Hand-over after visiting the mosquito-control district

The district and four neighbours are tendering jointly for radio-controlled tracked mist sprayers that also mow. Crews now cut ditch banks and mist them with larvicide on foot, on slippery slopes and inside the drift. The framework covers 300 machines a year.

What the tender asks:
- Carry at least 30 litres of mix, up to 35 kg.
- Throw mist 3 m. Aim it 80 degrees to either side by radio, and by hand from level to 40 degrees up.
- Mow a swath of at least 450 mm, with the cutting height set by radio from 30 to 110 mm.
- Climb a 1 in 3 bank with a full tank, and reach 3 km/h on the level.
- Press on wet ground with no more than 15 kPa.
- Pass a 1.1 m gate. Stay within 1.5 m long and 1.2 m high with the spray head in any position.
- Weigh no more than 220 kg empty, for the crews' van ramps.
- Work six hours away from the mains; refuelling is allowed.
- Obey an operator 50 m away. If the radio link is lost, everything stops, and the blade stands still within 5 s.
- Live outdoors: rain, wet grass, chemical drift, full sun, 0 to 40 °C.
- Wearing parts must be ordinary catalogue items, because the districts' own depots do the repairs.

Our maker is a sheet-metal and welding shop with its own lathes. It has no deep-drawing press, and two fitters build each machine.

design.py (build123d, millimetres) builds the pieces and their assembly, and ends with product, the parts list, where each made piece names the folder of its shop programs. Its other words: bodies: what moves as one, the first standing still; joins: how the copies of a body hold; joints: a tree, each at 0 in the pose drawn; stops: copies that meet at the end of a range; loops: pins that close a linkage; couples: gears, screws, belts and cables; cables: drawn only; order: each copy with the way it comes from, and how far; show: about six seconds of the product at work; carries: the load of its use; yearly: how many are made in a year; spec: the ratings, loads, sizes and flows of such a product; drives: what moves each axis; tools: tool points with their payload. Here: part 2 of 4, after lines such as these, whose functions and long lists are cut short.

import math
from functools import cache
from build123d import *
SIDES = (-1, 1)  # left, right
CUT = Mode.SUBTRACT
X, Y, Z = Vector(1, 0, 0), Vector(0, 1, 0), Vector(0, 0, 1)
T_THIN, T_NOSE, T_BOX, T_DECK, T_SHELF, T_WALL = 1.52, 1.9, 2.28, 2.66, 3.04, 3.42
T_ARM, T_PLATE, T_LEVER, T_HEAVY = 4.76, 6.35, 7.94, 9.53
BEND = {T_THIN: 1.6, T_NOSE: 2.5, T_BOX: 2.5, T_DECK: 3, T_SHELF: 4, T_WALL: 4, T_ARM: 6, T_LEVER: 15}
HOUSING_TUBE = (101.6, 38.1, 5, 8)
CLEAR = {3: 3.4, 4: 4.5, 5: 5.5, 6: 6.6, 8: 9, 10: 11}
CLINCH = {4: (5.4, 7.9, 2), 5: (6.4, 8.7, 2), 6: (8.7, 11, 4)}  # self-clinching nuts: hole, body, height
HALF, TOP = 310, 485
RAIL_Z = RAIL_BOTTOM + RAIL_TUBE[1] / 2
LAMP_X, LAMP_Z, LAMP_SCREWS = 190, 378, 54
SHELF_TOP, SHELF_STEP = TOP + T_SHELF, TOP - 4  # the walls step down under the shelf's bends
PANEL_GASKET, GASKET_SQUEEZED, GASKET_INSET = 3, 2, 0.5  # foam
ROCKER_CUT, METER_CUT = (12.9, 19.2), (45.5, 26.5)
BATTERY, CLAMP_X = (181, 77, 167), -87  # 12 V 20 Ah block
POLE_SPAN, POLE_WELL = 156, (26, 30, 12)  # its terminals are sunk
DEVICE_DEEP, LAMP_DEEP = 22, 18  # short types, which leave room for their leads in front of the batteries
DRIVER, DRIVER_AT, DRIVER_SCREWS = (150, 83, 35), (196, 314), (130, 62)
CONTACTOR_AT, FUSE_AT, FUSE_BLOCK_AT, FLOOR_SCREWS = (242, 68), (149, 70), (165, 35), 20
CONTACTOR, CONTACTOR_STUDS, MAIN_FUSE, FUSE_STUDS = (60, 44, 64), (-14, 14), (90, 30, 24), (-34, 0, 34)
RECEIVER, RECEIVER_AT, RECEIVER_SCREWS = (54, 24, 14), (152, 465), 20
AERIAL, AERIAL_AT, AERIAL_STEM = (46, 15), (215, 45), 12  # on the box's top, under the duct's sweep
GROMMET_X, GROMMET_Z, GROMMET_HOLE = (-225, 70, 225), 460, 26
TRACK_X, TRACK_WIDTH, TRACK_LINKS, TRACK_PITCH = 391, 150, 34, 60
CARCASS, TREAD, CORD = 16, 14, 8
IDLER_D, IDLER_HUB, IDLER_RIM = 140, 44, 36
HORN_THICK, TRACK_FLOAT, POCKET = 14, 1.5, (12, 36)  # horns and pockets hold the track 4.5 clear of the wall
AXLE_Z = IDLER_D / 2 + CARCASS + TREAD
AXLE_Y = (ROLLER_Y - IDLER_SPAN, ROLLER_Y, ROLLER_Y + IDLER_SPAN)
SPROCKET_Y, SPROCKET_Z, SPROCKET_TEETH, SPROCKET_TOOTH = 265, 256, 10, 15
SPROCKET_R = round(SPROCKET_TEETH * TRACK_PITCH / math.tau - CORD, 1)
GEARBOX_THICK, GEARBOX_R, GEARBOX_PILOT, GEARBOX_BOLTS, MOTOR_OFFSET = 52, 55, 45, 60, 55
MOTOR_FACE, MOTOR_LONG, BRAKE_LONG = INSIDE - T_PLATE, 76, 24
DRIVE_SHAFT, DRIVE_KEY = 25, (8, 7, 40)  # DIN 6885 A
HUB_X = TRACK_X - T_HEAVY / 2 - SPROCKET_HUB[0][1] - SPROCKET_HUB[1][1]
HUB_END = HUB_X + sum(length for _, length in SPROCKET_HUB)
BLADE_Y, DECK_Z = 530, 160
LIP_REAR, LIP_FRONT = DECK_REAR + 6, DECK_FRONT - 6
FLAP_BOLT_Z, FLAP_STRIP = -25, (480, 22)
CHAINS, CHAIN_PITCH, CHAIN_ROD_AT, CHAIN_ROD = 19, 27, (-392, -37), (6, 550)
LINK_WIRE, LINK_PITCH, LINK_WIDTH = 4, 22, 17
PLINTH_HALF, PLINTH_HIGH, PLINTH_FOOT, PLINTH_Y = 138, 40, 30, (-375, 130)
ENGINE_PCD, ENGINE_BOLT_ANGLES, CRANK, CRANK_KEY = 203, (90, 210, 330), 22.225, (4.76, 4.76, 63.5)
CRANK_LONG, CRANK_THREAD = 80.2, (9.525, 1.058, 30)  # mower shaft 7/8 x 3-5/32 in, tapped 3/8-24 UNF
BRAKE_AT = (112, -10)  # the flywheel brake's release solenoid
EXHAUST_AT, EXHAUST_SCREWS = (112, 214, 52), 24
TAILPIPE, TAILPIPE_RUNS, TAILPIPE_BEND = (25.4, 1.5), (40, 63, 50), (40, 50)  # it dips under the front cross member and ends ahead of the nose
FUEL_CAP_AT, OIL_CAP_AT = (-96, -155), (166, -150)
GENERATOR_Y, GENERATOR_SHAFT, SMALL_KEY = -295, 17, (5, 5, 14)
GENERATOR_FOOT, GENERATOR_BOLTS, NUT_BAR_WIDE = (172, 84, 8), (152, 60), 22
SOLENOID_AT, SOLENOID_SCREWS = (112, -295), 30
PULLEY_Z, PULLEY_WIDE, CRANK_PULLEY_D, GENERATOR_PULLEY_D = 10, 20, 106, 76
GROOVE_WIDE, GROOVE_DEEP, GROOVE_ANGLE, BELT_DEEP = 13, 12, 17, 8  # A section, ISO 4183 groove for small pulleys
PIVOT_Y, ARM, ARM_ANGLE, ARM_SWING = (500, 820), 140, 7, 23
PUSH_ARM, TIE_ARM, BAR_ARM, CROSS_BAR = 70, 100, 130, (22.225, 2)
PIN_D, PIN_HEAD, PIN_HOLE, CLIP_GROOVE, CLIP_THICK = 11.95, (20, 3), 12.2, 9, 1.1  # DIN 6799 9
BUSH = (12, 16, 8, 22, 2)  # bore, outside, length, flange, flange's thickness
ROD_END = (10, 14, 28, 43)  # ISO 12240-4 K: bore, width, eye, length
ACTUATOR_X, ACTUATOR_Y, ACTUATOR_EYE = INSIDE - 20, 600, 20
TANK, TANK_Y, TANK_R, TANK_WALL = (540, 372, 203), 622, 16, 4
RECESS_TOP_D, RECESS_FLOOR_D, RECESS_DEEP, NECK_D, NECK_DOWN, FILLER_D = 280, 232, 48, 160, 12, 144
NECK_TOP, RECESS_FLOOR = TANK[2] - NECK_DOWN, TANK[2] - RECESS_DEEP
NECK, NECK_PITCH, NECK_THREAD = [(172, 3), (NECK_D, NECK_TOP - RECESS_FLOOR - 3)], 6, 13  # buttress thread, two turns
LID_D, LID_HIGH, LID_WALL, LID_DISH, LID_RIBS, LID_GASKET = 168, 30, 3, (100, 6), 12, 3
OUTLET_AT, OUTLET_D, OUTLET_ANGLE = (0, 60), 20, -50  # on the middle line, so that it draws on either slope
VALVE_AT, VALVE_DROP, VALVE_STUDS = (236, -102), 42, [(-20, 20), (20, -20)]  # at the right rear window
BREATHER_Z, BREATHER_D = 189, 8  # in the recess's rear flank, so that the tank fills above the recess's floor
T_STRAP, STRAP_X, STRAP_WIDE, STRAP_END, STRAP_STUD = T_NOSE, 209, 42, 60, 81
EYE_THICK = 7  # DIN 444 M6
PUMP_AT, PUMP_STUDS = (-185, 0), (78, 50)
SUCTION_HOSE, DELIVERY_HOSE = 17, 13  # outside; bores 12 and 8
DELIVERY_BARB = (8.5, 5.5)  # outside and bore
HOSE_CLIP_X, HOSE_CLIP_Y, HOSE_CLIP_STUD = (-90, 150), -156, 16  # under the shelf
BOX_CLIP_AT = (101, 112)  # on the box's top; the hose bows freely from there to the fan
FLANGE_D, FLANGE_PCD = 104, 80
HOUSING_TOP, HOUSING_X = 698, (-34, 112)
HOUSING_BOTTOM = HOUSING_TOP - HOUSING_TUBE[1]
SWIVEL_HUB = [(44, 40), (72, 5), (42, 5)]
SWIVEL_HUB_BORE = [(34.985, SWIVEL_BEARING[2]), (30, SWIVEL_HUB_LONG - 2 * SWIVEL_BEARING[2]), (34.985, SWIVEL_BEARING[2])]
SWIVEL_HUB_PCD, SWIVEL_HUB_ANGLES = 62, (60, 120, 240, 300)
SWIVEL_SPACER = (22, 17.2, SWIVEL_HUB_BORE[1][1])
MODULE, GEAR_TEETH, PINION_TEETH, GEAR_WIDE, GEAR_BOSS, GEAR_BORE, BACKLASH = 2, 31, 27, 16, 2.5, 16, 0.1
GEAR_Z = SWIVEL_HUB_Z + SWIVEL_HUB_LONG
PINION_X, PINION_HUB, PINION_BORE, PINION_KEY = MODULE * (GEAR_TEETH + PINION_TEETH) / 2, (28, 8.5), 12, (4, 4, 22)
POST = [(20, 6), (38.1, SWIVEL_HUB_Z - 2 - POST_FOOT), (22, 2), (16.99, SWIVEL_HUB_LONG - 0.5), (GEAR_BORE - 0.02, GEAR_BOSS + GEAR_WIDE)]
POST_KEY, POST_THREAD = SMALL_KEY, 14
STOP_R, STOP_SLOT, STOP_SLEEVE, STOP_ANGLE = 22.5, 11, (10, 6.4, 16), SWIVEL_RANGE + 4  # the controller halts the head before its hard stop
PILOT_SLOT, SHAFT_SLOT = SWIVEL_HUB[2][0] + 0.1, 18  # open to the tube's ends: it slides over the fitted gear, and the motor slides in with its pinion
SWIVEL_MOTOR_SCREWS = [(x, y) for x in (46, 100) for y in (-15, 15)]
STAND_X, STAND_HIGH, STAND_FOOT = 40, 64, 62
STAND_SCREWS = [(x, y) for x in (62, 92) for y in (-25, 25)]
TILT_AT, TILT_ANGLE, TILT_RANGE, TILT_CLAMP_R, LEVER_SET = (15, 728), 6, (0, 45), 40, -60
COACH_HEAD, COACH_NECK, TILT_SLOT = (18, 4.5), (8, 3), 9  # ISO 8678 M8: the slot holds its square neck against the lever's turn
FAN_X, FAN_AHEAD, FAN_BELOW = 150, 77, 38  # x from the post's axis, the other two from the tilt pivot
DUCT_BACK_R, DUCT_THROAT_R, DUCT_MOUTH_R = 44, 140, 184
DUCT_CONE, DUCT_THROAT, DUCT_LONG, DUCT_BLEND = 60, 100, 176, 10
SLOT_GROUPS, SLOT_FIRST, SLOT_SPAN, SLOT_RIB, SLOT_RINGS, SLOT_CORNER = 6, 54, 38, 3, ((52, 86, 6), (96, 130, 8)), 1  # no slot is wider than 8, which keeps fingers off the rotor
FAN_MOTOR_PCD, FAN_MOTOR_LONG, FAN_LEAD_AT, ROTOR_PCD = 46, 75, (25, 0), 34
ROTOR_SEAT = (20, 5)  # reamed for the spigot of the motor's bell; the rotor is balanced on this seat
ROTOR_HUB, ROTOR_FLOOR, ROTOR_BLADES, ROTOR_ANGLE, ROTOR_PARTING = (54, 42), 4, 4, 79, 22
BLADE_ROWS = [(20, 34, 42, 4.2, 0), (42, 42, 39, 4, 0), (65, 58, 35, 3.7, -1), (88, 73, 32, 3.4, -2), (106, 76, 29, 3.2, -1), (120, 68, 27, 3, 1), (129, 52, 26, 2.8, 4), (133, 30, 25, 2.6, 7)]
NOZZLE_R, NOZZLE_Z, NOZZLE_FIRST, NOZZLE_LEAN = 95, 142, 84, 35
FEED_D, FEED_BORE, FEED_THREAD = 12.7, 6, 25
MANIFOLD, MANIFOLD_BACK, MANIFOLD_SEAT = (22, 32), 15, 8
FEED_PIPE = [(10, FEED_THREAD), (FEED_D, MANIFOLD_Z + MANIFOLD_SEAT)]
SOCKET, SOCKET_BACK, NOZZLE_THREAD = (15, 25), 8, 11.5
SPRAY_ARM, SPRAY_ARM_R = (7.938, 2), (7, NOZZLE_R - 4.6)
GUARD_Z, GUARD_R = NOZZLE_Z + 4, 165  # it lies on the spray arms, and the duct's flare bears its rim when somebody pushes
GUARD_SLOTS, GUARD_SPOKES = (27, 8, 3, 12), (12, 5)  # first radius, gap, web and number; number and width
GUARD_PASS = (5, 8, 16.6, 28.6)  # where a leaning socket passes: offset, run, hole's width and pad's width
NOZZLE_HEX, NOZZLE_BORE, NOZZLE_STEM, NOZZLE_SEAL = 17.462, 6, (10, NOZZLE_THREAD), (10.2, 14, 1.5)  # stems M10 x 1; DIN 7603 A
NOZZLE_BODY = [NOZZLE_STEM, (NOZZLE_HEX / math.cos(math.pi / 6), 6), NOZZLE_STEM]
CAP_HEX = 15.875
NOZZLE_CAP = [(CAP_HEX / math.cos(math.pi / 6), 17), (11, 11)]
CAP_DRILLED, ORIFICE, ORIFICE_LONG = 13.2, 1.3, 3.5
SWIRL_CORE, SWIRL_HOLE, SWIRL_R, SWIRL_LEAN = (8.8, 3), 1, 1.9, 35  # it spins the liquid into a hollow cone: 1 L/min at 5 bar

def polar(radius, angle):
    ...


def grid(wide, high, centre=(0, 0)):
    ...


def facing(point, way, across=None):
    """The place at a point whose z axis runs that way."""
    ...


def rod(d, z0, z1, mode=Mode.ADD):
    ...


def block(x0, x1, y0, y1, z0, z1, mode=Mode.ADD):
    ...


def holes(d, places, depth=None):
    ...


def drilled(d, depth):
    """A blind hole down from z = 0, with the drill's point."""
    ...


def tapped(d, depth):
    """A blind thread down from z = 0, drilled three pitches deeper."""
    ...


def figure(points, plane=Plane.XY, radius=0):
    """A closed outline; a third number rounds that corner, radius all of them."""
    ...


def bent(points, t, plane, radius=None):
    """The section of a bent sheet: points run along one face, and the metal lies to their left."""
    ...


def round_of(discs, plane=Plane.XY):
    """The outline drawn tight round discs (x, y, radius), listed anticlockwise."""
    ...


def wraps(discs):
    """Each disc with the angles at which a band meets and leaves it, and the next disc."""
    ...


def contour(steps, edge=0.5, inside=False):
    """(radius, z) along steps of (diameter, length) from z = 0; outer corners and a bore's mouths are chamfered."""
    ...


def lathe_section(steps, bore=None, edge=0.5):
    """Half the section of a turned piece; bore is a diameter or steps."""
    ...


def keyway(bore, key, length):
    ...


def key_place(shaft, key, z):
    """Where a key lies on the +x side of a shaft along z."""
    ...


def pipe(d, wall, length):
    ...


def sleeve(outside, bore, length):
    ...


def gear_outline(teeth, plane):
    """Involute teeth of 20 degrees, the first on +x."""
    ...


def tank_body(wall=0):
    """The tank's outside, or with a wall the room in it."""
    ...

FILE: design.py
def breather_place():
    """On the recess's flank, with z out of the tank."""
    run = (RECESS_TOP_D - RECESS_FLOOR_D) / 2
    return facing((0, -RECESS_FLOOR_D / 2 - run * (BREATHER_Z - RECESS_FLOOR) / RECESS_DEEP, BREATHER_Z), (0, RECESS_DEEP, run), X)


def make_tank():
    with BuildPart() as part:
        add(tank_body())
        add(tank_body(TANK_WALL), mode=CUT)
        holes(FILLER_D, [(0, 0, RECESS_FLOOR)], 2 * TANK_WALL)
        holes(OUTLET_D, [OUTLET_AT], 2 * TANK_WALL)
        holes(BREATHER_D, [breather_place()], TANK_WALL + 1)
    return part.part


def make_filler_neck():
    with BuildPart() as part:
        revolve(lathe_section(NECK, FILLER_D), Axis.Z)
    return part.part


def lid_profiles():
    """The lid's outside and inside, each from the axis to the rim; its top lies at z = 0."""
    (dish, deep), r, w = LID_DISH, LID_D / 2, LID_WALL
    thread_end = w + GASKET_SQUEEZED + NECK_THREAD
    outside = [(0, -deep), (dish / 2 - 3, -deep, 1.5), (dish / 2, 0, 2), (r, 0, 3), (r + 0.6, -LID_HIGH)]
    inside = [(0, -deep - w), (dish / 2 - 1.2, -deep - w, 4), (dish / 2 + 1.8, -w, 1.5), (NECK_D / 2, -w), (NECK_D / 2, -thread_end), (NECK_D / 2 + 1, -thread_end - 1), (NECK_D / 2 + 1, -LID_HIGH)]
    return outside, inside


def make_lid():
    outside, inside = lid_profiles()
    r = LID_D / 2
    with BuildPart() as part:
        revolve(figure(outside + inside[::-1], Plane.XZ), Axis.Z)
        with BuildPart(mode=Mode.PRIVATE) as rib:
            with Locations((r + 0.3, 0, -LID_HIGH)):
                Cone(1.9, 1.4, LID_HIGH - 4, align=(Align.CENTER, Align.CENTER, Align.MIN))
        with PolarLocations(0, LID_RIBS, 180 / LID_RIBS):
            add(rib.part)
        Torus(r - 6, 1)  # a bead round the rim
    return part.part


def make_lid_gasket():
    with BuildPart() as part:
        rod(NECK_D - 2, 0, LID_GASKET)
        rod(FILLER_D + 2, 0, LID_GASKET, CUT)
    return part.part


def make_strap():
    half, top = TANK[1] / 2 + T_STRAP, TANK[2] + T_STRAP
    with BuildPart() as part:
        extrude(bent([(half, STRAP_END), (half, top), (-half, top), (-half, STRAP_END)], T_STRAP, Plane.YZ, TANK_R), STRAP_WIDE / 2, both=True)
        holes(6, [facing((0, 0, STRAP_STUD), Y)])
    return part.part


# ---- Swivel and tilt

def make_post_flange():
    with BuildPart() as part:
        rod(FLANGE_D, 0, T_PLATE)
        holes(POST[0][0] + 0.3, [(0, 0)])
        holes(CLEAR[8], [polar(FLANGE_PCD / 2, 45 + 90 * k) for k in range(4)])
    return part.part


def make_post():
    top = sum(length for _, length in POST)
    with BuildPart() as part:
        revolve(lathe_section(POST), Axis.Z)
        with Locations((0, 0, top)):
            tapped(6, POST_THREAD)
        with Locations(key_place(GEAR_BORE, POST_KEY, top - POST[-1][1] / 2)):
            add(key(*POST_KEY), mode=CUT)
    return part.part


def make_swivel_hub():
    with BuildPart() as part:
        revolve(lathe_section(SWIVEL_HUB, SWIVEL_HUB_BORE), Axis.Z)
        holes(CLEAR[5], [polar(SWIVEL_HUB_PCD / 2, a) for a in SWIVEL_HUB_ANGLES])
    return part.part


def make_swivel_spacer():
    return sleeve(*SWIVEL_SPACER)


def make_swivel_housing():
    """A tube along x, from the post's axis on its underside."""
    wide, high, wall, r = HOUSING_TUBE
    with BuildPart() as part:
        with BuildSketch(Plane.YZ.offset(HOUSING_X[0])):
            with Locations((0, high / 2)):
                RectangleRounded(wide, high, r)
                RectangleRounded(wide - 2 * wall, high - 2 * wall, r - wall, mode=CUT)
        extrude(amount=HOUSING_X[1] - HOUSING_X[0])
        with BuildSketch(Plane.XY.offset(high)):
            SlotArc(Edge.make_circle(STOP_R, start_angle=90 - STOP_ANGLE, end_angle=90 + STOP_ANGLE), STOP_SLOT)
        extrude(amount=-wall, mode=CUT)
        holes(12, [(0, 0, high)], 6)  # for the gear's screw
        holes(5, [(x, y, high) for x, y in STAND_SCREWS], 6)
        with BuildSketch():
            for end, x, slot in zip(HOUSING_X, (0, PINION_X), (PILOT_SLOT, SHAFT_SLOT)):
                SlotCenterPoint((end, 0), (x, 0), slot)
        extrude(amount=wall, mode=CUT)
        holes(5, [polar(SWIVEL_HUB_PCD / 2, a) for a in SWIVEL_HUB_ANGLES], 6)
        holes(4, SWIVEL_MOTOR_SCREWS, 6)
    return part.part


def gear_steps():
    return [(24, GEAR_BOSS), (MODULE * (GEAR_TEETH + 2), GEAR_WIDE)]


def make_post_gear():
    with BuildPart() as part:
        extrude(gear_outline(GEAR_TEETH, Plane.XY.offset(GEAR_BOSS)), GEAR_WIDE, dir=Z)
        rod(gear_steps()[0][0], 0, GEAR_BOSS)
        holes(GEAR_BORE, [(0, 0)])
        keyway(GEAR_BORE, POST_KEY, GEAR_BOSS + GEAR_WIDE)
        holes(6, [(0, STOP_R)])
    return part.part


def make_pinion():
    d, long = PINION_HUB
    with BuildPart() as part:
        extrude(gear_outline(PINION_TEETH, Plane.XY), GEAR_WIDE, dir=Z)
        rod(d, GEAR_WIDE, GEAR_WIDE + long)
        holes(PINION_BORE, [(0, 0)])
        keyway(PINION_BORE, PINION_KEY, GEAR_WIDE + long)
        holes(5, [facing((d / 2, 0, GEAR_WIDE + long / 2), X)], d / 2)
    return part.part


def make_tilt_stand():
    """A cheek with a foot and a gusset; from the cheek's outer face on the housing."""
    root, half = BEND[T_ARM] + T_ARM, HOUSING_TUBE[0] / 2 - 1
    pivot = (TILT_AT[0], TILT_AT[1] - HOUSING_TOP)
    neck = math.degrees(math.atan2(COACH_NECK[0] / 2 + 0.2, TILT_CLAMP_R - COACH_NECK[0] / 2))  # the slot's ends are the tilt's stops
    cheek = [(-half, root), (half - root, root), (half - root, STAND_HIGH), (-6, STAND_HIGH + 14, 10), (-28, STAND_HIGH + 14, 10), (-half, 38, 10)]
    with BuildPart() as part:
        extrude(figure(cheek, Plane.YZ), T_ARM)
        extrude(bent([(0, 22), (0, 0), (STAND_FOOT, 0)], T_ARM, Plane.XZ.offset(root + 4 - half)), 2 * half - root - 4)
        extrude(bent([(STAND_FOOT, half), (0, half), (0, 20)], T_ARM, Plane.XY.offset(root + 4)), STAND_HIGH - root - 4)
        extrude(figure([(root + 1, STAND_HIGH), (STAND_FOOT - 14, root + 9), (STAND_FOOT - 14, root), (STAND_FOOT, root), (STAND_FOOT, STAND_HIGH)], Plane.XZ.offset(-half)), T_ARM, mode=CUT)
        with BuildSketch(Plane.YZ):
            with Locations(pivot):
                Circle(8.2 / 2)
            with BuildLine():
                CenterArc(pivot, TILT_CLAMP_R, 180 - TILT_RANGE[1] - neck, TILT_RANGE[1] - TILT_RANGE[0] + 2 * neck)
            trace(line_width=TILT_SLOT)
        extrude(amount=T_ARM, mode=CUT)
        holes(CLEAR[5], [(x - STAND_X, y) for x, y in STAND_SCREWS], 6)
    return part.part


def make_tilt_arm():
    """From the fan's axis on the duct's back."""
    side, half, pad = STAND_X + T_ARM - FAN_X, 19, 37
    knee = side + 36
    with BuildPart() as part:
        extrude(bent([(knee, 0), (side, 0), (side, -FAN_AHEAD)], T_LEVER, Plane.XZ.offset(-FAN_BELOW)), half, both=True)
        with BuildSketch(Plane.YZ.offset(side)):
            with Locations((FAN_BELOW, -FAN_AHEAD)):
                Circle(half)
        extrude(amount=T_LEVER)
        extrude(round_of([(0, 0, pad), (knee + 8, FAN_BELOW, half)]), T_LEVER, dir=-Z)
        block(knee, knee + 8, FAN_BELOW - half, FAN_BELOW + half, -T_LEVER, 0)
        holes(8.2, [facing((side, FAN_BELOW, z - FAN_AHEAD), X) for z in (0, TILT_CLAMP_R)], 9)
        holes(10.3, [(0, 0)], 9)
        holes(8, [FAN_LEAD_AT], 9)
        holes(CLEAR[5], [polar(FAN_MOTOR_PCD / 2, 45 + 90 * k) for k in range(4)], 9)
    return part.part


# ---- Fan

def duct_line():
    """The duct's inner face, from the axis to the rim."""
    return [(0, T_NOSE), (DUCT_BACK_R, T_NOSE), (DUCT_THROAT_R, DUCT_CONE), (DUCT_THROAT_R, DUCT_THROAT), (DUCT_MOUTH_R, DUCT_LONG)]


def slot_outlines():
    """The corners of one group's inlet slots, seen along the axis."""
    side = lambda r, angle, pitch, s: polar(r, angle + s * (pitch / 2 - math.degrees(math.asin(SLOT_RIB / 2 / r))))
    return [[side(r0, a, p, -1), side(r1, a, p, -1), side(r1, a, p, 1), side(r0, a, p, 1)]
            for r0, r1, count in SLOT_RINGS for p in [SLOT_SPAN / count] for a in [(k - (count - 1) / 2) * p for k in range(count)]]


def make_duct():
    with BuildPart() as part:
        revolve(bent(duct_line()[::-1], T_NOSE, Plane.XZ, DUCT_BLEND), Axis.Z)
        with BuildSketch():
            with PolarLocations(0, SLOT_GROUPS, SLOT_FIRST):
                add([figure(corners, radius=SLOT_CORNER) for corners in slot_outlines()])  # round corners
        extrude(amount=DUCT_THROAT, mode=CUT)
        holes(13, [(0, 0)])
        holes(8, [FAN_LEAD_AT])
        holes(CLEAR[5], [polar(FAN_MOTOR_PCD / 2, 45 + 90 * k) for k in range(4)])
    return part.part


def rotor_profile():
    """Half the hub as moulded: a cup with a tube in its middle, drafted from the parting."""
    r, long, seat = ROTOR_HUB[0] / 2, ROTOR_HUB[1], ROTOR_SEAT[0] / 2
    return [(seat - 0.15, 0.6), (seat + 0.5, 0), (r - 0.3, 0), (r, ROTOR_PARTING), (r - 0.3, long, 2), (r - 2.8, long), (r - 3.4, ROTOR_FLOOR, 1.5), (12.2, ROTOR_FLOOR), (11.7, long - 4), (9.5, long - 4)]


def rotor_blade():
    with BuildPart() as part:
        for r, chord, angle, thick, lean in BLADE_ROWS:
            with BuildSketch(Plane.YZ.offset(r)):
                with Locations(Vector(0, ROTOR_PARTING) + polar(lean, angle)):
                    SlotOverall(chord, thick, rotation=angle)
        loft()
    return part.part


def make_rotor():
    with BuildPart() as blade:
        add(rotor_blade())
        rod(ROTOR_HUB[0] - 3, 0, ROTOR_HUB[1], CUT)
    with BuildPart() as part:
        revolve(figure(rotor_profile(), Plane.XZ), Axis.Z)
        with PolarLocations(0, ROTOR_BLADES):
            add(blade.part)
        rod(ROTOR_SEAT[0], 0, ROTOR_SEAT[1], CUT)
        holes(CLEAR[4], [polar(ROTOR_PCD / 2, 45 + 90 * k) for k in range(4)])
    return part.part


def make_feed_pipe():
    with BuildPart() as part:
        revolve(figure(contour(FEED_PIPE) + [(FEED_BORE / 2, FEED_PIPE[0][1] + FEED_PIPE[1][1]), (FEED_BORE / 2, 0)], Plane.XZ), Axis.Z)
    return part.part


def make_manifold_hub():
    d, long = MANIFOLD
    with BuildPart() as part:
        revolve(lathe_section([MANIFOLD]), Axis.Z)
        rod(FEED_D + 0.1, 0, MANIFOLD_SEAT, CUT)
        rod(9, 0, long, CUT)
        rod(10, long - NOZZLE_THREAD, long, CUT)
        for way in (Vector(*polar(1, 120 * k)) for k in range(3)):
            with Locations(facing(way * d / 2 + Z * MANIFOLD_BACK, way)):
                drilled(8, d / 2 - SPRAY_ARM_R[0])
                rod(5, -d / 2 + 2, 0, CUT)
    return part.part


def make_spray_arm():
    return pipe(*SPRAY_ARM, SPRAY_ARM_R[1] - SPRAY_ARM_R[0])


def make_mouth_guard():
    """A disc on the spray arms, the first of which lies along x; the leaning sockets pass through its pads."""
    first, gap, web, count = GUARD_SLOTS
    spokes, wide = GUARD_SPOKES
    aside, run, hole, pad = GUARD_PASS
    with BuildPart() as part:
        with BuildSketch():
            Circle(GUARD_R)
            for r in [first + k * (gap + web) for k in range(count)][::-1]:
                Circle(r + gap, mode=CUT)
                Circle(r)
            with PolarLocations((first + GUARD_R) / 2 - web, spokes):
                Rectangle(GUARD_R - first, wide)
            with PolarLocations(NOZZLE_R, 3), Locations((0, aside)):
                SlotCenterToCenter(run, pad, rotation=90)
                SlotCenterToCenter(run, hole, rotation=90, mode=CUT)
            Circle(MANIFOLD[0] / 2 + 0.5, mode=CUT)
        extrude(amount=T_BOX)
    return part.part


def make_nozzle_socket():
    d, long = SOCKET
    with BuildPart() as part:
        revolve(lathe_section([SOCKET]), Axis.Z)
        with Locations((0, 0, long)):
            rod(10, -NOZZLE_THREAD, 0, CUT)
            drilled(9, long - 5)
        holes(8, [facing((-d / 2, 0, SOCKET_BACK), X)], d / 2)
    return part.part


def make_nozzle_body():
    with BuildPart() as part:
        revolve(lathe_section(NOZZLE_BODY), Axis.Z)
        holes(NOZZLE_BORE, [(0, 0)])
        with BuildSketch():
            RegularPolygon(NOZZLE_HEX / 2, 6, major_radius=False)
        extrude(amount=sum(length for _, length in NOZZLE_BODY), mode=Mode.INTERSECT)
    return part.part


def swirl_holes():
    """The middle of each, with z along it."""
    return [Rot(0, 0, turn) * Pos(SWIRL_R, 0, SWIRL_CORE[1] / 2) * Rot(SWIRL_LEAN, 0, 0) for turn in (0, 180)]


def make_swirl_core():
    with BuildPart() as part:
        revolve(lathe_section([SWIRL_CORE], edge=0.2), Axis.Z)
        holes(SWIRL_HOLE, swirl_holes())
    return part.part


def make_nozzle_cap():
    with BuildPart() as part:
        revolve(lathe_section(NOZZLE_CAP, edge=1.2), Axis.Z)
        with BuildSketch():
            RegularPolygon(CAP_HEX / 2, 6, major_radius=False)
        extrude(amount=NOZZLE_CAP[0][1] + NOZZLE_CAP[1][1], mode=Mode.INTERSECT)
        with Locations(facing((0, 0, 0), -Z)):
            rod(10, -NOZZLE_THREAD, 0, CUT)
            drilled(9, CAP_DRILLED)
            drilled(NOZZLE_BORE, NOZZLE_CAP[0][1] + NOZZLE_CAP[1][1] - ORIFICE_LONG)
        holes(ORIFICE, [(0, 0)])
    return part.part


# ---- Standard parts

HEXAGON = {5: (8, 3.5, 4.7), 6: (10, 4, 5.2), 8: (13, 5.3, 6.8), 10: (16, 6.4, 8.4)}  # across flats, head, nut
WASHER = {4: (4.3, 9, 0.8), 6: (6.4, 12, 1.6), 8: (8.4, 16, 1.6), 10: (10.5, 20, 2)}


def hexagon(flats, high):
    with BuildPart() as part:
        with BuildSketch():
            RegularPolygon(flats / 2, 6, major_radius=False)
        extrude(amount=high)
        revolve(lathe_section([(flats * 1.17, high)], edge=flats * 0.08), Axis.Z, mode=Mode.INTERSECT)
    return part.part


def shank(d, long):
    revolve(figure([(0, 0), (0, -long), (d / 2 - 0.4, -long), (d / 2, 0.4 - long), (d / 2, 0)], Plane.XZ), Axis.Z)


@cache
def bolt(d, long):
    with BuildPart() as part:
        add(hexagon(*HEXAGON[d][:2]))
        shank(d, long)
    return part.part


def coach_bolt(d, long):
    (wide, high), (square, deep) = COACH_HEAD, COACH_NECK
    with BuildPart() as part:
        rod(wide, 0, high)
        fillet(part.edges().sort_by(Axis.Z)[-1], high - 0.5)
        shank(d, long)
        with BuildSketch():
            RectangleRounded(square, square, 0.5)
        extrude(amount=-deep)
    return part.part


@cache
def screw(d, long, head):
    """head: cap (ISO 4762), button (ISO 7380) or pan (ISO 7045)."""
    wide, high = {"cap": (1.5 * d + 1, d), "button": (1.9 * d, 0.55 * d), "pan": ({3: 5.6, 4: 8}[min(d, 4)], 0.78 * d)}[head]
    with BuildPart() as part:
        rod(wide, 0, high)
        fillet(part.edges().sort_by(Axis.Z)[-1], 0.4 if head == "cap" else 0.75 * high)
        shank(d, long)
        with BuildSketch(Plane.XY.offset(high)):
            if head == "pan":
                Rectangle(d, d / 5)
                Rectangle(d / 5, d)
            else:
                RegularPolygon((d - 1 if head == "cap" else d - 2) / 2, 6, major_radius=False)
        extrude(amount=-0.55 * high, mode=CUT)
    return part.part


@cache
def nut(d, kind="plain"):
    flats, _, high = HEXAGON[d]
    with BuildPart() as part:
        add(hexagon(flats, d / 2 if kind == "thin" else high))
        if kind == "lock":
            rod(0.88 * flats, high, high + 0.3 * d)
        holes(d, [(0, 0)])
    return part.part


@cache
def ring(bore, outside, high):
    with BuildPart() as part:
        rod(outside, 0, high)
        rod(bore, 0, high, CUT)
    return part.part


def inner_ring(bearing):
    return ring(bearing[0], bearing[3], bearing[2])


def outer_ring(bearing):
    """With its balls and seals."""
    bore, outside, wide, inner = bearing
    with BuildPart() as part:
        rod(outside, 0, wide)
        for z in (0, wide - 0.3):
            rod(outside - 6, z, z + 0.3, CUT)
        rod(inner + 0.1, 0, wide, CUT)
    return part.part


@cache
def key(wide, high, long):
    with BuildPart() as part:
        with BuildSketch():
            SlotOverall(long, wide)
        extrude(amount=high)
    return part.part


@cache
def stud(d, long):
    with BuildPart() as part:
        rod(d, 0, long)
        chamfer(part.edges().sort_by(Axis.Z)[-1], 0.5)
    return part.part


def make_e_clip():
    with BuildPart() as part:
        rod(18.5, 0, CLIP_THICK)
        rod(CLIP_GROOVE, 0, CLIP_THICK, CUT)
        extrude(figure([(-3.8, 0), (-3.8, -4), (-5, -10), (5, -10), (3.8, -4), (3.8, 0)]), CLIP_THICK, mode=CUT)
    return part.part


def make_bush():
    bore, outside, long, flange, thick = BUSH
    with BuildPart() as part:
        rod(outside + 0.04, -long, 0)  # s7, for a reamed H7 seat
        rod(flange, 0, thick)
        holes(bore, [(0, 0)])
    return part.part


@cache
def clinch_nut(d):
    hole, body, high = CLINCH[d]
    with BuildPart() as part:
        rod(body, 0, high)
        rod(hole, -0.9, 0)
        holes(d, [(0, 0)])
    return part.part


def make_blade_bolt():
    with BuildPart() as part:
        add(hexagon(14.29, 5.95))
        shank(CRANK_THREAD[0], 38.1)
    return part.part


def make_clamp_lever():
    """Its handle lifts off a spline, and is set where it has room."""
    with BuildPart() as part:
        rod(13.5, 0, 8)
        rod(17.5, 8, 31)
        fillet(part.edges().sort_by(Axis.Z)[-1], 3)
        extrude(round_of([(0, 0, 7.5), (60, 0, 5.5)], Plane.XY.rotated((0, -15, 0)).offset(19)), 7)
        rod(8, 0, 14, CUT)
    return part.part


@cache
def studding(d, long):
    with BuildPart() as part:
        rod(d, -long, 0)
        chamfer(part.edges().filter_by(GeomType.CIRCLE), 0.5)
    return part.part


def make_set_screw():
    with BuildPart() as part:
        shank(5, 6)
        with BuildSketch():
            RegularPolygon(1.25, 6, major_radius=False)
        extrude(amount=-2.3, mode=CUT)
    return part.part


def make_eye_bolt():
    """About its eye; the shank points to -y."""
    with BuildPart() as part:
        rod(14, -EYE_THICK / 2, EYE_THICK / 2)
        with Locations(facing((0, 0, 0), -Y)):
            rod(6, 5, 100)
        holes(6.1, [(0, 0)])
    return part.part


def make_rod_end():
    bore, wide, eye, long = ROD_END
    with BuildPart() as part:
        rod(eye, -5.25, 5.25)
        with Locations(facing((long, 0, 0), X)):
            rod(15, 12 - long, 0)
            rod(10, -22, 0, CUT)
        Sphere(9.55, mode=CUT)
    return part.part


def make_rod_end_ball():
    bore, wide = ROD_END[:2]
    with BuildPart() as part:
        Sphere(9.5)
        rod(20, -wide / 2, wide / 2, Mode.INTERSECT)
        holes(bore, [(0, 0)])
    return part.part

def make_chain():
    """Two links, hanging from a rod along x."""
    bow, straight = (LINK_WIDTH - LINK_WIRE) / 2, LINK_PITCH + 2 * LINK_WIRE - LINK_WIDTH
    with BuildPart() as link:
        with BuildSketch(Plane.XY.offset(straight / 2)) as wire:
            with Locations((bow, 0)):
                Circle(LINK_WIRE / 2)
        revolve(axis=Axis((0, 0, straight / 2), -Y), revolution_arc=180)
        extrude(wire.sketch, -straight)
        add(link.part, rotation=(0, 180, 0))
    middle = CHAIN_ROD[0] / 2 - LINK_PITCH / 2
    with BuildPart() as part:
        add(Pos(0, 0, middle) * Rot(0, 0, 90) * link.part)
        add(Pos(0, 0, middle - LINK_PITCH - 0.6) * link.part)
    return part.part


# ---- Bought units

def track_discs(out=0):
    return [(AXLE_Y[0], AXLE_Z, IDLER_D / 2 + out), (AXLE_Y[2], AXLE_Z, IDLER_D / 2 + out), (SPROCKET_Y, SPROCKET_Z, SPROCKET_R + out)]


SPROCKET_ANGLE = sum(wraps(track_discs())[2][1:3]) / 2


def track_place(links):
    """A place on the track's inner face, so many links on from the middle of the sprocket's wrap; z points outward."""
    runs = []
    for (y, z, r), start, end, (y1, z1, r1) in wraps(track_discs()):
        arc = lambda f, y=y, z=z, r=r, start=start, end=end: (Vector(y, z) + polar(r, start + f * (end - start)), start + f * (end - start))
        a, b = arc(1)[0], Vector(y1, z1) + polar(r1, end)
        runs += [(math.radians(end - start) * (r + CORD), arc), ((b - a).length, lambda f, a=a, b=b, end=end: (a + (b - a) * f, end))]
    whole = sum(long for long, _ in runs)
    along = (whole - runs[5][0] - runs[4][0] / 2 + links * whole / TRACK_LINKS) % whole
    for long, run in runs:
        if along <= long:
            point, angle = run(along / long)
            return facing((0, point.X, point.Y), (0, *polar(1, angle)), X)
        along -= long


def make_track():
    half, rib = TRACK_WIDTH / 2, 14
    lug = [(17, -10), (35, -13), (36, -27), (55, -27), (56, -13), (half - 0.5, -10), (half - 0.5, 14), (53, 14), (51, 8), (40, 8), (38, 14), (17, 14)]
    with BuildPart() as part:
        extrude(round_of(track_discs(CARCASS), Plane.YZ), half, both=True)
        extrude(round_of(track_discs(CARCASS + 5), Plane.YZ), rib, both=True)
        extrude(round_of(track_discs(), Plane.YZ), half, both=True, mode=CUT)
        for s in SIDES:  # tread lugs, staggered; guide horns
            with BuildPart(mode=Mode.PRIVATE) as tread:
                extrude(figure([(s * x, y) for x, y in lug], Plane.XY.offset(CARCASS - 5)), TREAD + 5, taper=9)
            with BuildPart(mode=Mode.PRIVATE) as horn:
                extrude(figure([(-13, 2), (-6, -16), (6, -16), (13, 2)], Plane.YZ.offset(s * (IDLER_RIM / 2 + TRACK_FLOAT + HORN_THICK / 2))), HORN_THICK / 2, both=True)
            add([track_place(k + (s + 1) / 4) * tread.part for k in range(TRACK_LINKS)] + [track_place(k + 0.5) * horn.part for k in range(TRACK_LINKS)])
        with Locations(*[track_place(k) for k in range(TRACK_LINKS)]):  # pockets between the drive bars
            block(-POCKET[0] / 2, POCKET[0] / 2, -POCKET[1] / 2, POCKET[1] / 2, -4, SPROCKET_TOOTH + 2, CUT)
        extrude(round_of(track_discs(CARCASS + TREAD), Plane.YZ), half, both=True, mode=Mode.INTERSECT)
    return part.part


def make_track_motor():
    """Gearbox, motor and brake; z runs out along the shaft from the mounting face."""
    with BuildPart() as part:
        extrude(round_of([(0, 0, GEARBOX_R), (0, MOTOR_OFFSET, GEARBOX_R - 1)]), GEARBOX_THICK, dir=-Z)
        fillet(part.faces().sort_by(Axis.Z)[0].edges(), 8)
        rod(GEARBOX_PILOT, 0, 8)
        with BuildSketch(Plane.XY.offset(-GEARBOX_THICK + 8)):
            with Locations((0, MOTOR_OFFSET)):
                Circle(46)
                with PolarLocations(47, 20):
                    Rectangle(8, 4)
        extrude(amount=-MOTOR_LONG - 8)
        with Locations((0, MOTOR_OFFSET, -GEARBOX_THICK - MOTOR_LONG)):
            rod(84, -BRAKE_LONG, 0)
        rod(30.1, -40, 8, CUT)
        with Locations(*grid(GEARBOX_BOLTS, GEARBOX_BOLTS)):
            rod(8, -18, 0, CUT)
    return part.part


DRIVE_END = HUB_END - MOTOR_FACE - 1
DRIVE_KEY_AT = key_place(DRIVE_SHAFT, DRIVE_KEY, (HUB_X + HUB_END) / 2 - MOTOR_FACE)


def make_track_motor_shaft():
    with BuildPart() as part:
        rod(30, -39.9, HUB_X - MOTOR_FACE)
        rod(DRIVE_SHAFT - 0.02, 0, DRIVE_END)
        rod(10, DRIVE_END - 24, DRIVE_END, CUT)
        with Locations(DRIVE_KEY_AT):
            add(key(*DRIVE_KEY), mode=CUT)
    return part.part


ENGINE_SHROUD_Z, ENGINE_TOP = 120, 186


def make_engine_block():
    with BuildPart() as part:
        with BuildSketch():
            Circle(88)
            with PolarLocations(ENGINE_PCD / 2 - 10, 3, ENGINE_BOLT_ANGLES[0]):
                SlotCenterToCenter(20, 28)
        extrude(amount=26)
        extrude(figure([(-92, -98), (92, -98), (92, 85), (-92, 85)], Plane.XY.offset(26), 45), ENGINE_SHROUD_Z - 26)
        with Locations(facing((0, 85, 72), Y, X)):  # cylinder, fins, head and rocker cover
            rod(76, -20, 125)
            for k in range(9):
                block(-52, 52, -44, 44, 8 + 11 * k, 11 + 11 * k)
        extrude(figure([(-44, 31), (44, 31), (44, 113), (-44, 113)], Plane.XZ.offset(-195), 16), -42)
        with Locations((-112, 10)):  # starter
            rod(56, 40, ENGINE_SHROUD_Z)
        with Locations(OIL_CAP_AT):  # oil filler
            rod(20, 40, 160)
        extrude(round_of([(*OIL_CAP_AT, 13), (60, -70, 15)], Plane.XY.offset(30)), 20, dir=Z)
        rod(50, -3, 0)
        rod(28.1, -3, 100, CUT)
        with Locations(*[polar(ENGINE_PCD / 2, a) for a in ENGINE_BOLT_ANGLES]):
            rod(8, 0, 20, CUT)
    return part.part


def make_engine_shroud():
    """Fan cowl with the fuel tank in its rear."""
    plan = [(-141, -215, 52), (141, -215, 52), (141, 50, 120), (88, 212, 40), (-88, 212, 40), (-141, 50, 120)]
    with BuildPart() as part:
        extrude(figure(plan, Plane.XY.offset(ENGINE_SHROUD_Z)), ENGINE_TOP - ENGINE_SHROUD_Z)
        fillet(part.faces().sort_by(Axis.Z)[-1].edges(), 24)
        with BuildPart(mode=Mode.PRIVATE) as boss:
            rod(84, ENGINE_SHROUD_Z + 10, ENGINE_TOP + 3)
            fillet(boss.edges().sort_by(Axis.Z)[-1], 10)
        with Locations(FUEL_CAP_AT):
            add(boss.part)
        extrude(figure([(-45, -208), (125, -208), (125, -182), (-45, -182)], Plane.XY.offset(ENGINE_TOP - 14), 10), 20, mode=CUT)
    return part.part


def make_recoil_starter():
    with BuildPart() as part:
        with Locations((0, 0, ENGINE_TOP)):
            Cone(100, 88, 24, align=(Align.CENTER, Align.CENTER, Align.MIN))
        with BuildSketch(Plane.XY.offset(ENGINE_TOP + 24)):
            with PolarLocations(64, 24):
                Rectangle(36, 7)
        extrude(amount=-8, mode=CUT)
        with Locations(facing((70, -60, ENGINE_TOP + 12), (1, -1, 0), Z)):  # pull handle
            rod(14, -5, 28)
            block(-8, 8, -36, 36, 28, 44)
    return part.part


def make_filler_cap(d=56, high=22):
    with BuildPart() as part:
        rod(d, 0, high)
        fillet(part.edges().sort_by(Axis.Z)[-1], d / 12)
        with PolarLocations(d / 2 + 1, 12):
            rod(d / 8, 3, high, CUT)
    return part.part


def make_air_filter():
    with BuildPart() as part:
        block(-180, -52, 95, 200, 42, 116)
        fillet(part.edges(), 14)
    return part.part


def make_muffler():
    """With its heat shield, and a tapped pad round the outlet."""
    with BuildPart() as part:
        block(52, 172, 95, 210, 26, 104)
        fillet(part.edges(), 18)
        with Locations(*grid(60, 60, (112, 152))):
            rod(10, 104, 112)
        extrude(bent([(181, 50), (181, 113), (56, 113)], 1, Plane.XZ.offset(-208), 20), 111)
        with Locations((112, 152)), GridLocations(0, 14, 1, 3):
            block(-36, 36, -3, 3, 111, 114, CUT)
        with Locations(facing(EXHAUST_AT, Y, X)):
            block(-34, 34, -19, 19, -22, 0)
            rod(TAILPIPE[0] - 2 * TAILPIPE[1], -20, 0, CUT)
            with Locations(*[(s * EXHAUST_SCREWS, 0) for s in SIDES]):
                rod(6, -12, 0, CUT)
    return part.part


def make_engine_brake():
    """A spring sets a pad on the flywheel and earths the ignition, unless this solenoid holds it off."""
    with BuildPart() as part:
        with Locations(BRAKE_AT):
            rod(38, 62, ENGINE_SHROUD_Z - 12)
            rod(10, 62, ENGINE_SHROUD_Z - 6)
            block(-20, 12, -24, 24, ENGINE_SHROUD_Z - 6, ENGINE_SHROUD_Z)
    return part.part


CRANK_SHOULDER, CRANK_END = PULLEY_Z + PULLEY_WIDE - PLINTH_HIGH, -CRANK_LONG
CRANK_KEY_AT = key_place(CRANK, CRANK_KEY, (CRANK_SHOULDER + CRANK_END) / 2)
GENERATOR_END = PULLEY_Z + 1 - PLINTH_HIGH
GENERATOR_KEY_AT = key_place(GENERATOR_SHAFT, SMALL_KEY, (CRANK_SHOULDER + GENERATOR_END) / 2)


def make_crankshaft():
    with BuildPart() as part:
        rod(28, CRANK_SHOULDER, 99.9)
        rod(CRANK - 0.02, CRANK_END, CRANK_SHOULDER)
        rod(CRANK_THREAD[0], CRANK_END, CRANK_END + CRANK_THREAD[2], CUT)
        with Locations(CRANK_KEY_AT):
            add(key(*CRANK_KEY), mode=CUT)
    return part.part


def make_generator():
    with BuildPart() as part:
        with BuildSketch():
            Circle(63)
        extrude(amount=135)
        fillet(part.edges().sort_by(Axis.Z)[-1], 10)
        with PolarLocations(63, 18):
            block(-4, 4, -3, 3, 28, 110, CUT)
        block(-30, 30, -24, 24, 135, 152)  # rectifier and regulator
        with BuildSketch():
            RectangleRounded(*GENERATOR_FOOT[:2], 10)
        extrude(amount=GENERATOR_FOOT[2])
        rod(22.1, 0, 90, CUT)
        holes(CLEAR[8], grid(*GENERATOR_BOLTS), GENERATOR_FOOT[2] + 1)
    return part.part


def make_generator_shaft():
    with BuildPart() as part:
        rod(22, CRANK_SHOULDER, 89.9)
        rod(GENERATOR_SHAFT - 0.02, GENERATOR_END, CRANK_SHOULDER)
        rod(6, GENERATOR_END, GENERATOR_END + 16, CUT)
        with Locations(GENERATOR_KEY_AT):
            add(key(*SMALL_KEY), mode=CUT)
    return part.part


def make_belt():
    narrow = GROOVE_WIDE / 2 - BELT_DEEP * math.tan(math.radians(GROOVE_ANGLE))
    loop = lambda deep, z=0: round_of([(0, 0, CRANK_PULLEY_D / 2 - deep), (0, GENERATOR_Y, GENERATOR_PULLEY_D / 2 - deep)], Plane.XY.offset(z))
    with BuildPart() as part:
        extrude(loop(0), GROOVE_WIDE / 2, both=True)
        loft([loop(0, -GROOVE_WIDE / 2), loop(BELT_DEEP, -narrow), loop(BELT_DEEP, narrow), loop(0, GROOVE_WIDE / 2)], ruled=True, mode=CUT)
    return part.part


def make_solenoid():
    with BuildPart() as part:
        block(-10, 10, -SOLENOID_SCREWS - 8, SOLENOID_SCREWS + 8, 0, 2)
        rod(38, 0, 52)
        with Locations((0, -11), (0, 11)):
            rod(6, 52, 68)
        holes(CLEAR[5], [(0, s * SOLENOID_SCREWS) for s in SIDES])
    return part.part


def make_actuator():
    """From its rear eye, x along the rod."""
    with BuildPart() as part:
        extrude(round_of([(0, 0, 12), (22, 0, 12)]), ACTUATOR_EYE / 2, both=True)
        extrude(round_of([(0, 0, 17), (0, 40, 17)], Plane((17, 0, 0), -Z, X)), 38, dir=X)
        with Locations(facing((55, 0, 0), X)):
            rod(32, 0, 112)
            rod(20.1, 4, 112, CUT)
        with Locations(facing((55, 40, 0), X)):
            rod(33, 0, 84)
        holes(12.05, [(0, 0)])
    return part.part


def make_actuator_rod():
    with BuildPart() as part:
        rod(24, -ACTUATOR_EYE / 2, ACTUATOR_EYE / 2)
        with Locations(facing((0, 0, 0), -X)):
            rod(19.98, 8, 128)
        holes(12.05, [(0, 0)])
    return part.part


def make_swivel_motor():
    """From the post's axis on the housing's underside."""
    with BuildPart() as part:
        extrude(figure([(39, -22), (108, -22), (108, 22), (39, 22)], radius=5), -36)
        with Locations(facing((108, 0, -19), X)):
            rod(36, 0, 66)
        with Locations((PINION_X, 0)):
            rod(15.1, -25, 0, CUT)
        holes(CLEAR[4], SWIVEL_MOTOR_SCREWS)
    return part.part


PINION_Z = GEAR_Z + GEAR_BOSS - HOUSING_BOTTOM
PINION_TOP = PINION_Z + GEAR_WIDE + PINION_HUB[1]
PINION_KEY_AT = key_place(PINION_BORE, PINION_KEY, (PINION_Z + PINION_TOP) / 2)


def make_swivel_motor_shaft():
    with BuildPart() as part:
        rod(15, -24.9, PINION_Z)
        rod(PINION_BORE - 0.02, 0, PINION_TOP)
        with Locations(PINION_KEY_AT):
            add(key(*PINION_KEY), mode=CUT)
    return part.part


def make_tube_plug():
    wide, high, wall, r = HOUSING_TUBE
    with BuildPart() as part:
        with BuildSketch():
            RectangleRounded(wide, high, r)
        extrude(amount=2)
        with BuildSketch():
            RectangleRounded(wide - 2 * wall + 0.04, high - 2 * wall + 0.04, r - wall)
            RectangleRounded(wide - 2 * wall - 3, high - 2 * wall - 3, 1, mode=CUT)
        extrude(amount=-5)
    return part.part


def make_bar_plug():
    d, wall = CROSS_BAR
    with BuildPart() as part:
        rod(d, 0, 2)
        rod(d - 2 * wall + 0.04, -10, 0)
        rod(d - 2 * wall - 3, -10, 0, CUT)
    return part.part


def make_fan_motor():
    """Base and hollow fixed shaft."""
    with BuildPart() as part:
        rod(62, T_NOSE, 12)
        rod(46, 12, 60)
        rod(17, 60, FAN_MOTOR_LONG - 5)
        holes(FEED_D + 0.1, [(0, 0)])
        holes(5, [polar(FAN_MOTOR_PCD / 2, 45 + 90 * k) for k in range(4)], 10)
    return part.part


def make_fan_motor_bell():
    with BuildPart() as part:
        rod(56, 13, FAN_MOTOR_LONG - 0.5)
        chamfer(part.edges().sort_by(Axis.Z)[-1], 2)
        rod(42, 70, FAN_MOTOR_LONG)
        rod(ROTOR_SEAT[0] - 0.04, FAN_MOTOR_LONG, FAN_MOTOR_LONG + ROTOR_SEAT[1] - 0.5)
        chamfer(part.edges().sort_by(Axis.Z)[-1], 0.5)
        rod(47, 13, 60.1, CUT)
        rod(17.05, 60, FAN_MOTOR_LONG - 4.5, CUT)
        holes(15, [(0, 0)])
        holes(4, [(*polar(ROTOR_PCD / 2, 45 + 90 * k), FAN_MOTOR_LONG) for k in range(4)], 9)
    return part.part


def barb(d, bore, start, long):
    rod(d, start, start + long)
    for k in (1, 2):
        with Locations((0, 0, start + long - 6 * k + 3)):
            Cone(d / 2 + 0.8, d / 2 - 0.2, 5)
    rod(bore, 0, start + long, CUT)


def make_hose_elbow():
    with BuildPart() as part:
        block(-8, 8, -8, 8, -22, 0)
        with Locations(facing((0, 0, -15), -Y)):
            barb(*DELIVERY_BARB, 8, 20)
        rod(10, -11, 0, CUT)
        rod(6, -18, 0, CUT)
    return part.part


G_HALF, G_THREE_EIGHTHS = 20.955, 16.662  # ISO 228 G1/2, G3/8


def make_tank_boss():
    with BuildPart() as part:
        rod(42, -3, 0)
        rod(31, -17, 0)
        holes(G_HALF, [(0, 0)])
    return part.part


def make_outlet_elbow():
    """From the boss's lower face; its barb points along x."""
    with BuildPart() as part:
        rod(G_HALF, 0, 12)
        rod(28, -22, 0)
        with Locations(facing((0, 0, -11), X)):
            barb(13, 9, 10, 30)
        rod(12, -16, 12, CUT)
    return part.part


def make_breather():
    """Its stem is squeezed in the hole, and a barb catches behind the wall."""
    with BuildPart() as part:
        rod(14, 0, 6)
        fillet(part.edges().sort_by(Axis.Z)[-1], 2)
        rod(BREATHER_D + 0.8, -TANK_WALL, 0)
        with Locations((0, 0, -TANK_WALL - 1.5)):
            Cone(BREATHER_D / 2 - 0.5, BREATHER_D / 2 + 1.2, 3)
        holes(3, [(0, 0)])
    return part.part


@cache
def hose_clip(d):
    """A worm-drive clip about z."""
    with BuildPart() as part:
        rod(d + 1.4, -4.5, 4.5)
        block(d / 2, d / 2 + 7, -6, 6, -4.5, 4.5)
        with Locations(facing((d / 2 + 3.8, 6, 0), Y, Z)):
            add(hexagon(7, 4))
        holes(d, [(0, 0)])
    return part.part


def make_p_clip():
    """About its screw's hole; it hangs under z = 0 and takes the hose along x."""
    r = DELIVERY_HOSE / 2
    with BuildPart() as part:
        block(-6, 6, -HOSE_CLIP_STUD, 7, -1.6, 0)
        with Locations(facing((0, -HOSE_CLIP_STUD, -r - 1.5), X)):
            rod(2 * r + 3, -6, 6)
            rod(2 * r, -6, 6, CUT)
        holes(CLEAR[5], [(0, 0)])
    return part.part


def make_valve():
    """About its ball; y points up to its foot. In along z from the tank, out to x through the strainer, or to -x, the drain."""
    with BuildPart() as part:
        rod(34, -15, 17)
        block(-10, 10, 0, VALVE_DROP, -10, 10)
        extrude(figure(grid(56, 56)[:2] + grid(56, 56)[:1:-1], Plane.XZ.offset(-VALVE_DROP), 6), 4)
        with Locations(facing((0, 0, 0), X)):
            rod(24, 0, 20)
            rod(G_THREE_EIGHTHS, 20, 31)
            rod(9, 0, 31, CUT)
        for way in (-X, Z):
            with Locations(facing((0, 0, 0), way)):
                barb(13, 9, 14, 28)
        rod(22.1, -11.05, 11.05, CUT)
        rod(9.1, -15, 0, CUT)
        holes(CLEAR[5], [facing((-x, VALVE_DROP, y), Y) for x, y in VALVE_STUDS], 5)
    return part.part


def make_valve_plug():
    """The handle's long end shows the open port."""
    with BuildPart() as part:
        rod(22, -11, 11)
        rod(9, -32, -11)
        extrude(round_of([(-18, 0, 7), (26, 0, 6)], Plane.XY.offset(-30)), 6, dir=-Z)
        rod(9, -4.5, 11, CUT)
        with Locations(facing((0, 0, 0), X)):
            rod(9, 0, 12, CUT)
    return part.part


PUMP_PORT = (38, 70, -33)


def make_pump():
    x, y, z = PUMP_PORT
    with BuildPart() as part:
        extrude(figure(grid(94, 68)[:2] + grid(94, 68)[:1:-1], radius=6), -4)
        with Locations(facing((0, 0, z), Y)):
            rod(60, -78, 46)
        extrude(figure([(-x, z - 30), (x, z - 30), (x, z + 30), (-x, z + 30)], Plane.XZ.offset(-46), 12), -46)
        with Locations(facing((0, y, z), -X)):
            barb(*DELIVERY_BARB, x, 20)
        with Locations(facing((4, y, z), X)):
            barb(13, 9, x - 4, 24)
        holes(CLEAR[5], grid(*PUMP_STUDS))
    return part.part


STRAINER_LONG, BOWL_AT, BOWL_THREAD = 52, facing((0, -14, 32), -Y), (30, 9)


def make_strainer():
    """Its head, in line along z."""
    with BuildPart() as part:
        rod(26, 0, STRAINER_LONG)
        with Locations(BOWL_AT):
            rod(38, -20, 0)
            rod(BOWL_THREAD[0], 0, BOWL_THREAD[1])
        barb(13, 9, STRAINER_LONG, 22)
        rod(G_THREE_EIGHTHS, 0, 12, CUT)
        with Locations(BOWL_AT):
            rod(24, -14, BOWL_THREAD[1], CUT)
    return part.part


def make_strainer_bowl():
    """It screws off by hand, with the screen in it."""
    with BuildPart() as part:
        rod(36, 0, 48)
        fillet(part.edges().sort_by(Axis.Z)[-1], 6)
        with PolarLocations(18, 6):
            rod(3, 0, 24)
        rod(BOWL_THREAD[0], 0, 44, CUT)
    return part.part


def cased(wide, deep, high, radius, thread=0, places=()):
    """A closed unit that stands on z = 0, with tapped holes in its base."""
    with BuildPart() as part:
        with BuildSketch():
            RectangleRounded(wide, deep, radius)
        extrude(amount=high)
        if thread:
            holes(thread, places, 10)
    return part.part


def with_studs(case, high, places):
    with BuildPart() as part:
        add(case)
        with Locations(*[(x, 0) for x in places]):
            rod(10, high, high + 4)
            rod(6, high, high + 10)
    return part.part


def make_battery():
    with BuildPart() as part:
        add(cased(*BATTERY, 4))
        fillet([edge for face in part.faces().filter_by(Plane.XY) for edge in face.edges()], 3)
        with Locations(*[(s * (BATTERY[0] - POLE_WELL[0]) / 2, 0, BATTERY[2] - POLE_WELL[2] / 2) for s in SIDES]):
            Box(*POLE_WELL, mode=CUT)
    return with_studs(part.part, BATTERY[2] - POLE_WELL[2], [s * POLE_SPAN / 2 for s in SIDES])


def make_contactor():
    return with_studs(cased(*CONTACTOR, 8, 5, [(s * FLOOR_SCREWS, 0) for s in SIDES]), CONTACTOR[2], CONTACTOR_STUDS)


def make_main_fuse():
    return with_studs(cased(*MAIN_FUSE, 4, 5, [(s * FLOOR_SCREWS, 0) for s in SIDES]), MAIN_FUSE[2], FUSE_STUDS)


def make_fuse_block():
    with BuildPart() as part:
        add(cased(60, 26, 20, 3, 5, [(s * FLOOR_SCREWS, 0) for s in SIDES]))
        with GridLocations(24, 0, 2, 1):  # blade fuses
            block(-2, 2, -5.5, 5.5, 20, 29)
    return part.part


def make_track_driver():
    wide, high, thick = DRIVER
    with BuildPart() as part:
        add(cased(wide, high, thick, 3, 4, grid(*DRIVER_SCREWS)))
        with GridLocations(10, 0, 13, 1):  # fins
            block(-3, 3, -high / 2, high / 2 - 20, thick - 10, thick, CUT)
    return part.part


def make_receiver():
    return cased(*RECEIVER, 3, 4, [(s * RECEIVER_SCREWS, 0) for s in SIDES])


def make_aerial():
    with BuildPart() as part:
        rod(AERIAL[0], 0, AERIAL[1])
        fillet(part.edges().sort_by(Axis.Z)[-1], 10)
        shank(10, AERIAL_STEM)
    return part.part


def make_grommet(ways):
    """It closes the hole, and grips each cable in a way of its own."""
    with BuildPart() as part:
        rod(GROMMET_HOLE + 4, -3, T_BOX + 3)
        fillet(part.edges().filter_by(GeomType.CIRCLE), 1.4)
        add(ring(GROMMET_HOLE, GROMMET_HOLE + 6, T_BOX), mode=CUT)
        for x, y, d in ways:
            holes(d, [(x, y)])
    return part.part


def panel_device(d, high, edge, deep, well=0):
    with BuildPart() as part:
        rod(d, 0, high)
        fillet(part.edges().sort_by(Axis.Z)[-1], edge)
        rod(22, -16, 0)
        rod(20, -deep, -16)
        if well:
            rod(well, 2, high, CUT)
    return part.part


def make_panel_lamp():
    return panel_device(29, 14, 6, LAMP_DEEP)


def make_charging_port():
    return panel_device(26, 3, 1.5, DEVICE_DEEP)


def make_button():
    return panel_device(29.5, 12, 1.2, DEVICE_DEEP, 23.2)


def make_button_cap():
    with BuildPart() as part:
        rod(23, 2, 11.5)
        fillet(part.edges().sort_by(Axis.Z)[-1], 1)
    return part.part


def snap_in(cut, deep):
    """A panel unit with a bezel, and a barb on each side behind the sheet."""
    wide, high = cut[0] - 0.2, cut[1] - 0.2
    with BuildPart() as part:
        add(cased(wide + 3, high + 3, 2, 1))
        block(-wide / 2, wide / 2, -high / 2, high / 2, -deep, 0)
        extrude(figure([(-high / 2, -7), (high / 2, -7), (high / 2 + 0.6, -T_THIN), (-high / 2 - 0.6, -T_THIN)], Plane.YZ), 3, both=True)
    return part.part


def make_rocker_switch():
    with BuildPart() as part:
        add(snap_in(ROCKER_CUT, 17))
        extrude(figure([(-8, 2), (8, 2), (8, 5), (0, 3), (-8, 2.5)], Plane.YZ), 5, both=True)
    return part.part


def make_voltmeter():
    with BuildPart() as part:
        add(snap_in(METER_CUT, 20))
        block(-18, 18, -8, 8, 1.5, 2, CUT)
    return part.part


def make_headlamp():
    with BuildPart() as part:
        add(cased(92, 48, 24, 14))
        fillet(part.faces().sort_by(Axis.Z)[-1].edges(), 6)
        add(cased(2 * LAMP_SCREWS + 16, 56, 5, 18))
        holes(CLEAR[4], [(s * LAMP_SCREWS, 0) for s in SIDES])
    return part.part


RADIO_THICK, RADIO_SEAM, GIMBALS = 48, 10, [(-46, 108), (46, 108)]
RADIO_FACE = Plane.XZ.offset(RADIO_THICK / 2)


def make_transmitter():
    """It stands on z = 0 and faces -y."""
    side = [(68, 0, 6), (84, 28, 20), (86, 154, 14), (48, 170, 20), (26, 190, 8)]
    with BuildPart() as part:
        extrude(figure(side + [(-x, z, r) for x, z, r in side[::-1]], Plane.XZ), RADIO_THICK / 2, both=True)
        fillet([e for f in part.faces().filter_by(Plane.XZ) for e in f.edges()], 5)
        with BuildSketch(Plane.XZ.offset(-RADIO_SEAM)):  # the seam between the halves of the case
            add(figure(side + [(-x, z, r) for x, z, r in side[::-1]]))
            offset(amount=-0.8, mode=CUT)
        extrude(amount=0.8, mode=CUT)
        for s in SIDES:  # side grips, and the top's window over the aerial
            extrude(figure([(-17, 56), (17, 56), (17, 138), (-17, 138)], Plane.YZ.offset(s * 83), 5), 4, dir=s * X)
        with Locations(facing((84, RADIO_SEAM, 44), X)):  # charging jack
            rod(8, -7, 4, CUT)
        extrude(figure([(-16, -12), (16, -12), (16, 0), (-16, 0)], Plane.XY.offset(190), 4), -2, mode=CUT)
        with BuildSketch(RADIO_FACE):
            with Locations(*GIMBALS):
                Circle(30)
        extrude(amount=-8, taper=25, mode=CUT)
        with Locations(*[RADIO_FACE * Pos(x, z) for x, z in ((-46, 68), (46, 68), (-52, 30), (52, 30), (-52, 46), (52, 46))]):  # trims and keys
            block(-9, 9, -3.5, 3.5, -1, 2.5)
        for s in SIDES:
            with Locations(facing((s * 68, 0, 158), (s * 0.4, 0, 1))):  # toggles
                rod(9, -2, 8)
                rod(3.5, 0, 24)
            with Locations(RADIO_FACE * Pos(s * 60, 149)):
                rod(4, -2, 20)
        with BuildLine():  # carrying handle
            FilletPolyline((-40, 18, 150), (-40, 42, 190), (40, 42, 190), (40, 18, 150), radius=7)
        with BuildSketch(Plane((-40, 18, 150), z_dir=(0, 24, 40))):
            Circle(2.5)
        sweep()
    return part.part


def make_transmitter_fascia():
    """Display, switch panel and knobs."""
    with BuildPart() as part:
        with BuildSketch(RADIO_FACE):
            with Locations((0, 36)):
                RectangleRounded(66, 38, 4)
            with Locations((0, 104)):
                RectangleRounded(28, 110, 6)
            with Locations((0, 150)):
                RectangleRounded(96, 20, 8)
        extrude(amount=1.5)
        with Locations(*[RADIO_FACE * Pos(x, 150) for x in (-34, 0, 34)]):
            rod(14, 0, 11)
    return part.part


def make_gimbal():
    with BuildPart() as part:
        Cone(25, 12, 5, align=(Align.CENTER, Align.CENTER, Align.MIN))
    return part.part


def make_stick():
    with BuildPart() as part:
        revolve(lathe_section([(4, 12), (9, 19)], edge=1), Axis.Z)
    return part.part


# ---- Where the copies stand

def outward(s, x, y, z):
    """On side s, with z pointing away from the middle and y up."""
    return facing((s * x, y, z), s * X, s * Y)


def inward(s, x, y, z):
    return facing((s * x, y, z), -s * X, -s * Y)


def plate(s, inner, thick, y, z):
    """A flat piece on side s whose x and y are the robot's y and z."""
    return facing((inner if s > 0 else -inner - thick, y, z), X, Y)


def down(x, y, z):
    return facing((x, y, z), -Z, X)


def along(places, z, flip=False):
    return [p * Pos(0, 0, z) * Rot(180 * flip, 0, 0) for p in places]


def circle_of(place, pcd, z):
    return [place * Pos(*polar(pcd / 2, 45 + 90 * k), z) for k in range(4)]


def on_lever(y, x_arm, y_arm):
    """The robot's y and z of a point of the lever that swings about y."""
    p = Vector(x_arm, y_arm).rotate(Axis.Z, -ARM_ANGLE)
    return y + p.X, RAIL_Z + p.Y


DECK = Pos(0, BLADE_Y, DECK_Z)
ENGINE = DECK * Pos(0, 0, PLINTH_HIGH)
GENERATOR = ENGINE * Pos(0, GENERATOR_Y, 0)
SHELF = Pos(0, TANK_Y, SHELF_TOP)
PUMP = SHELF * Pos(*PUMP_AT, -T_SHELF)
OUTLET = SHELF * Pos(*OUTLET_AT, -17) * Rot(0, 0, OUTLET_ANGLE)
VALVE = SHELF * facing((*VALVE_AT, -T_SHELF - VALVE_DROP), Y, -X)
STRAINER = VALVE * facing((20, 0, 0), X, -Z)
VALVE_STUDS_AT = [SHELF * down(VALVE_AT[0] + x, VALVE_AT[1] + y, 0) for x, y in VALVE_STUDS]
EXHAUST = ENGINE * Pos(*EXHAUST_AT)
FLAP_PLACE = DECK * facing((0, LIP_FRONT, FLAP_BOLT_Z), Y, -X)
P_CLIPS = [SHELF * Pos(x, HOSE_CLIP_Y + HOSE_CLIP_STUD, -T_SHELF) for x in HOSE_CLIP_X]
BOX_CLIP = facing((*BOX_CLIP_AT, TOP), -Z, Y)
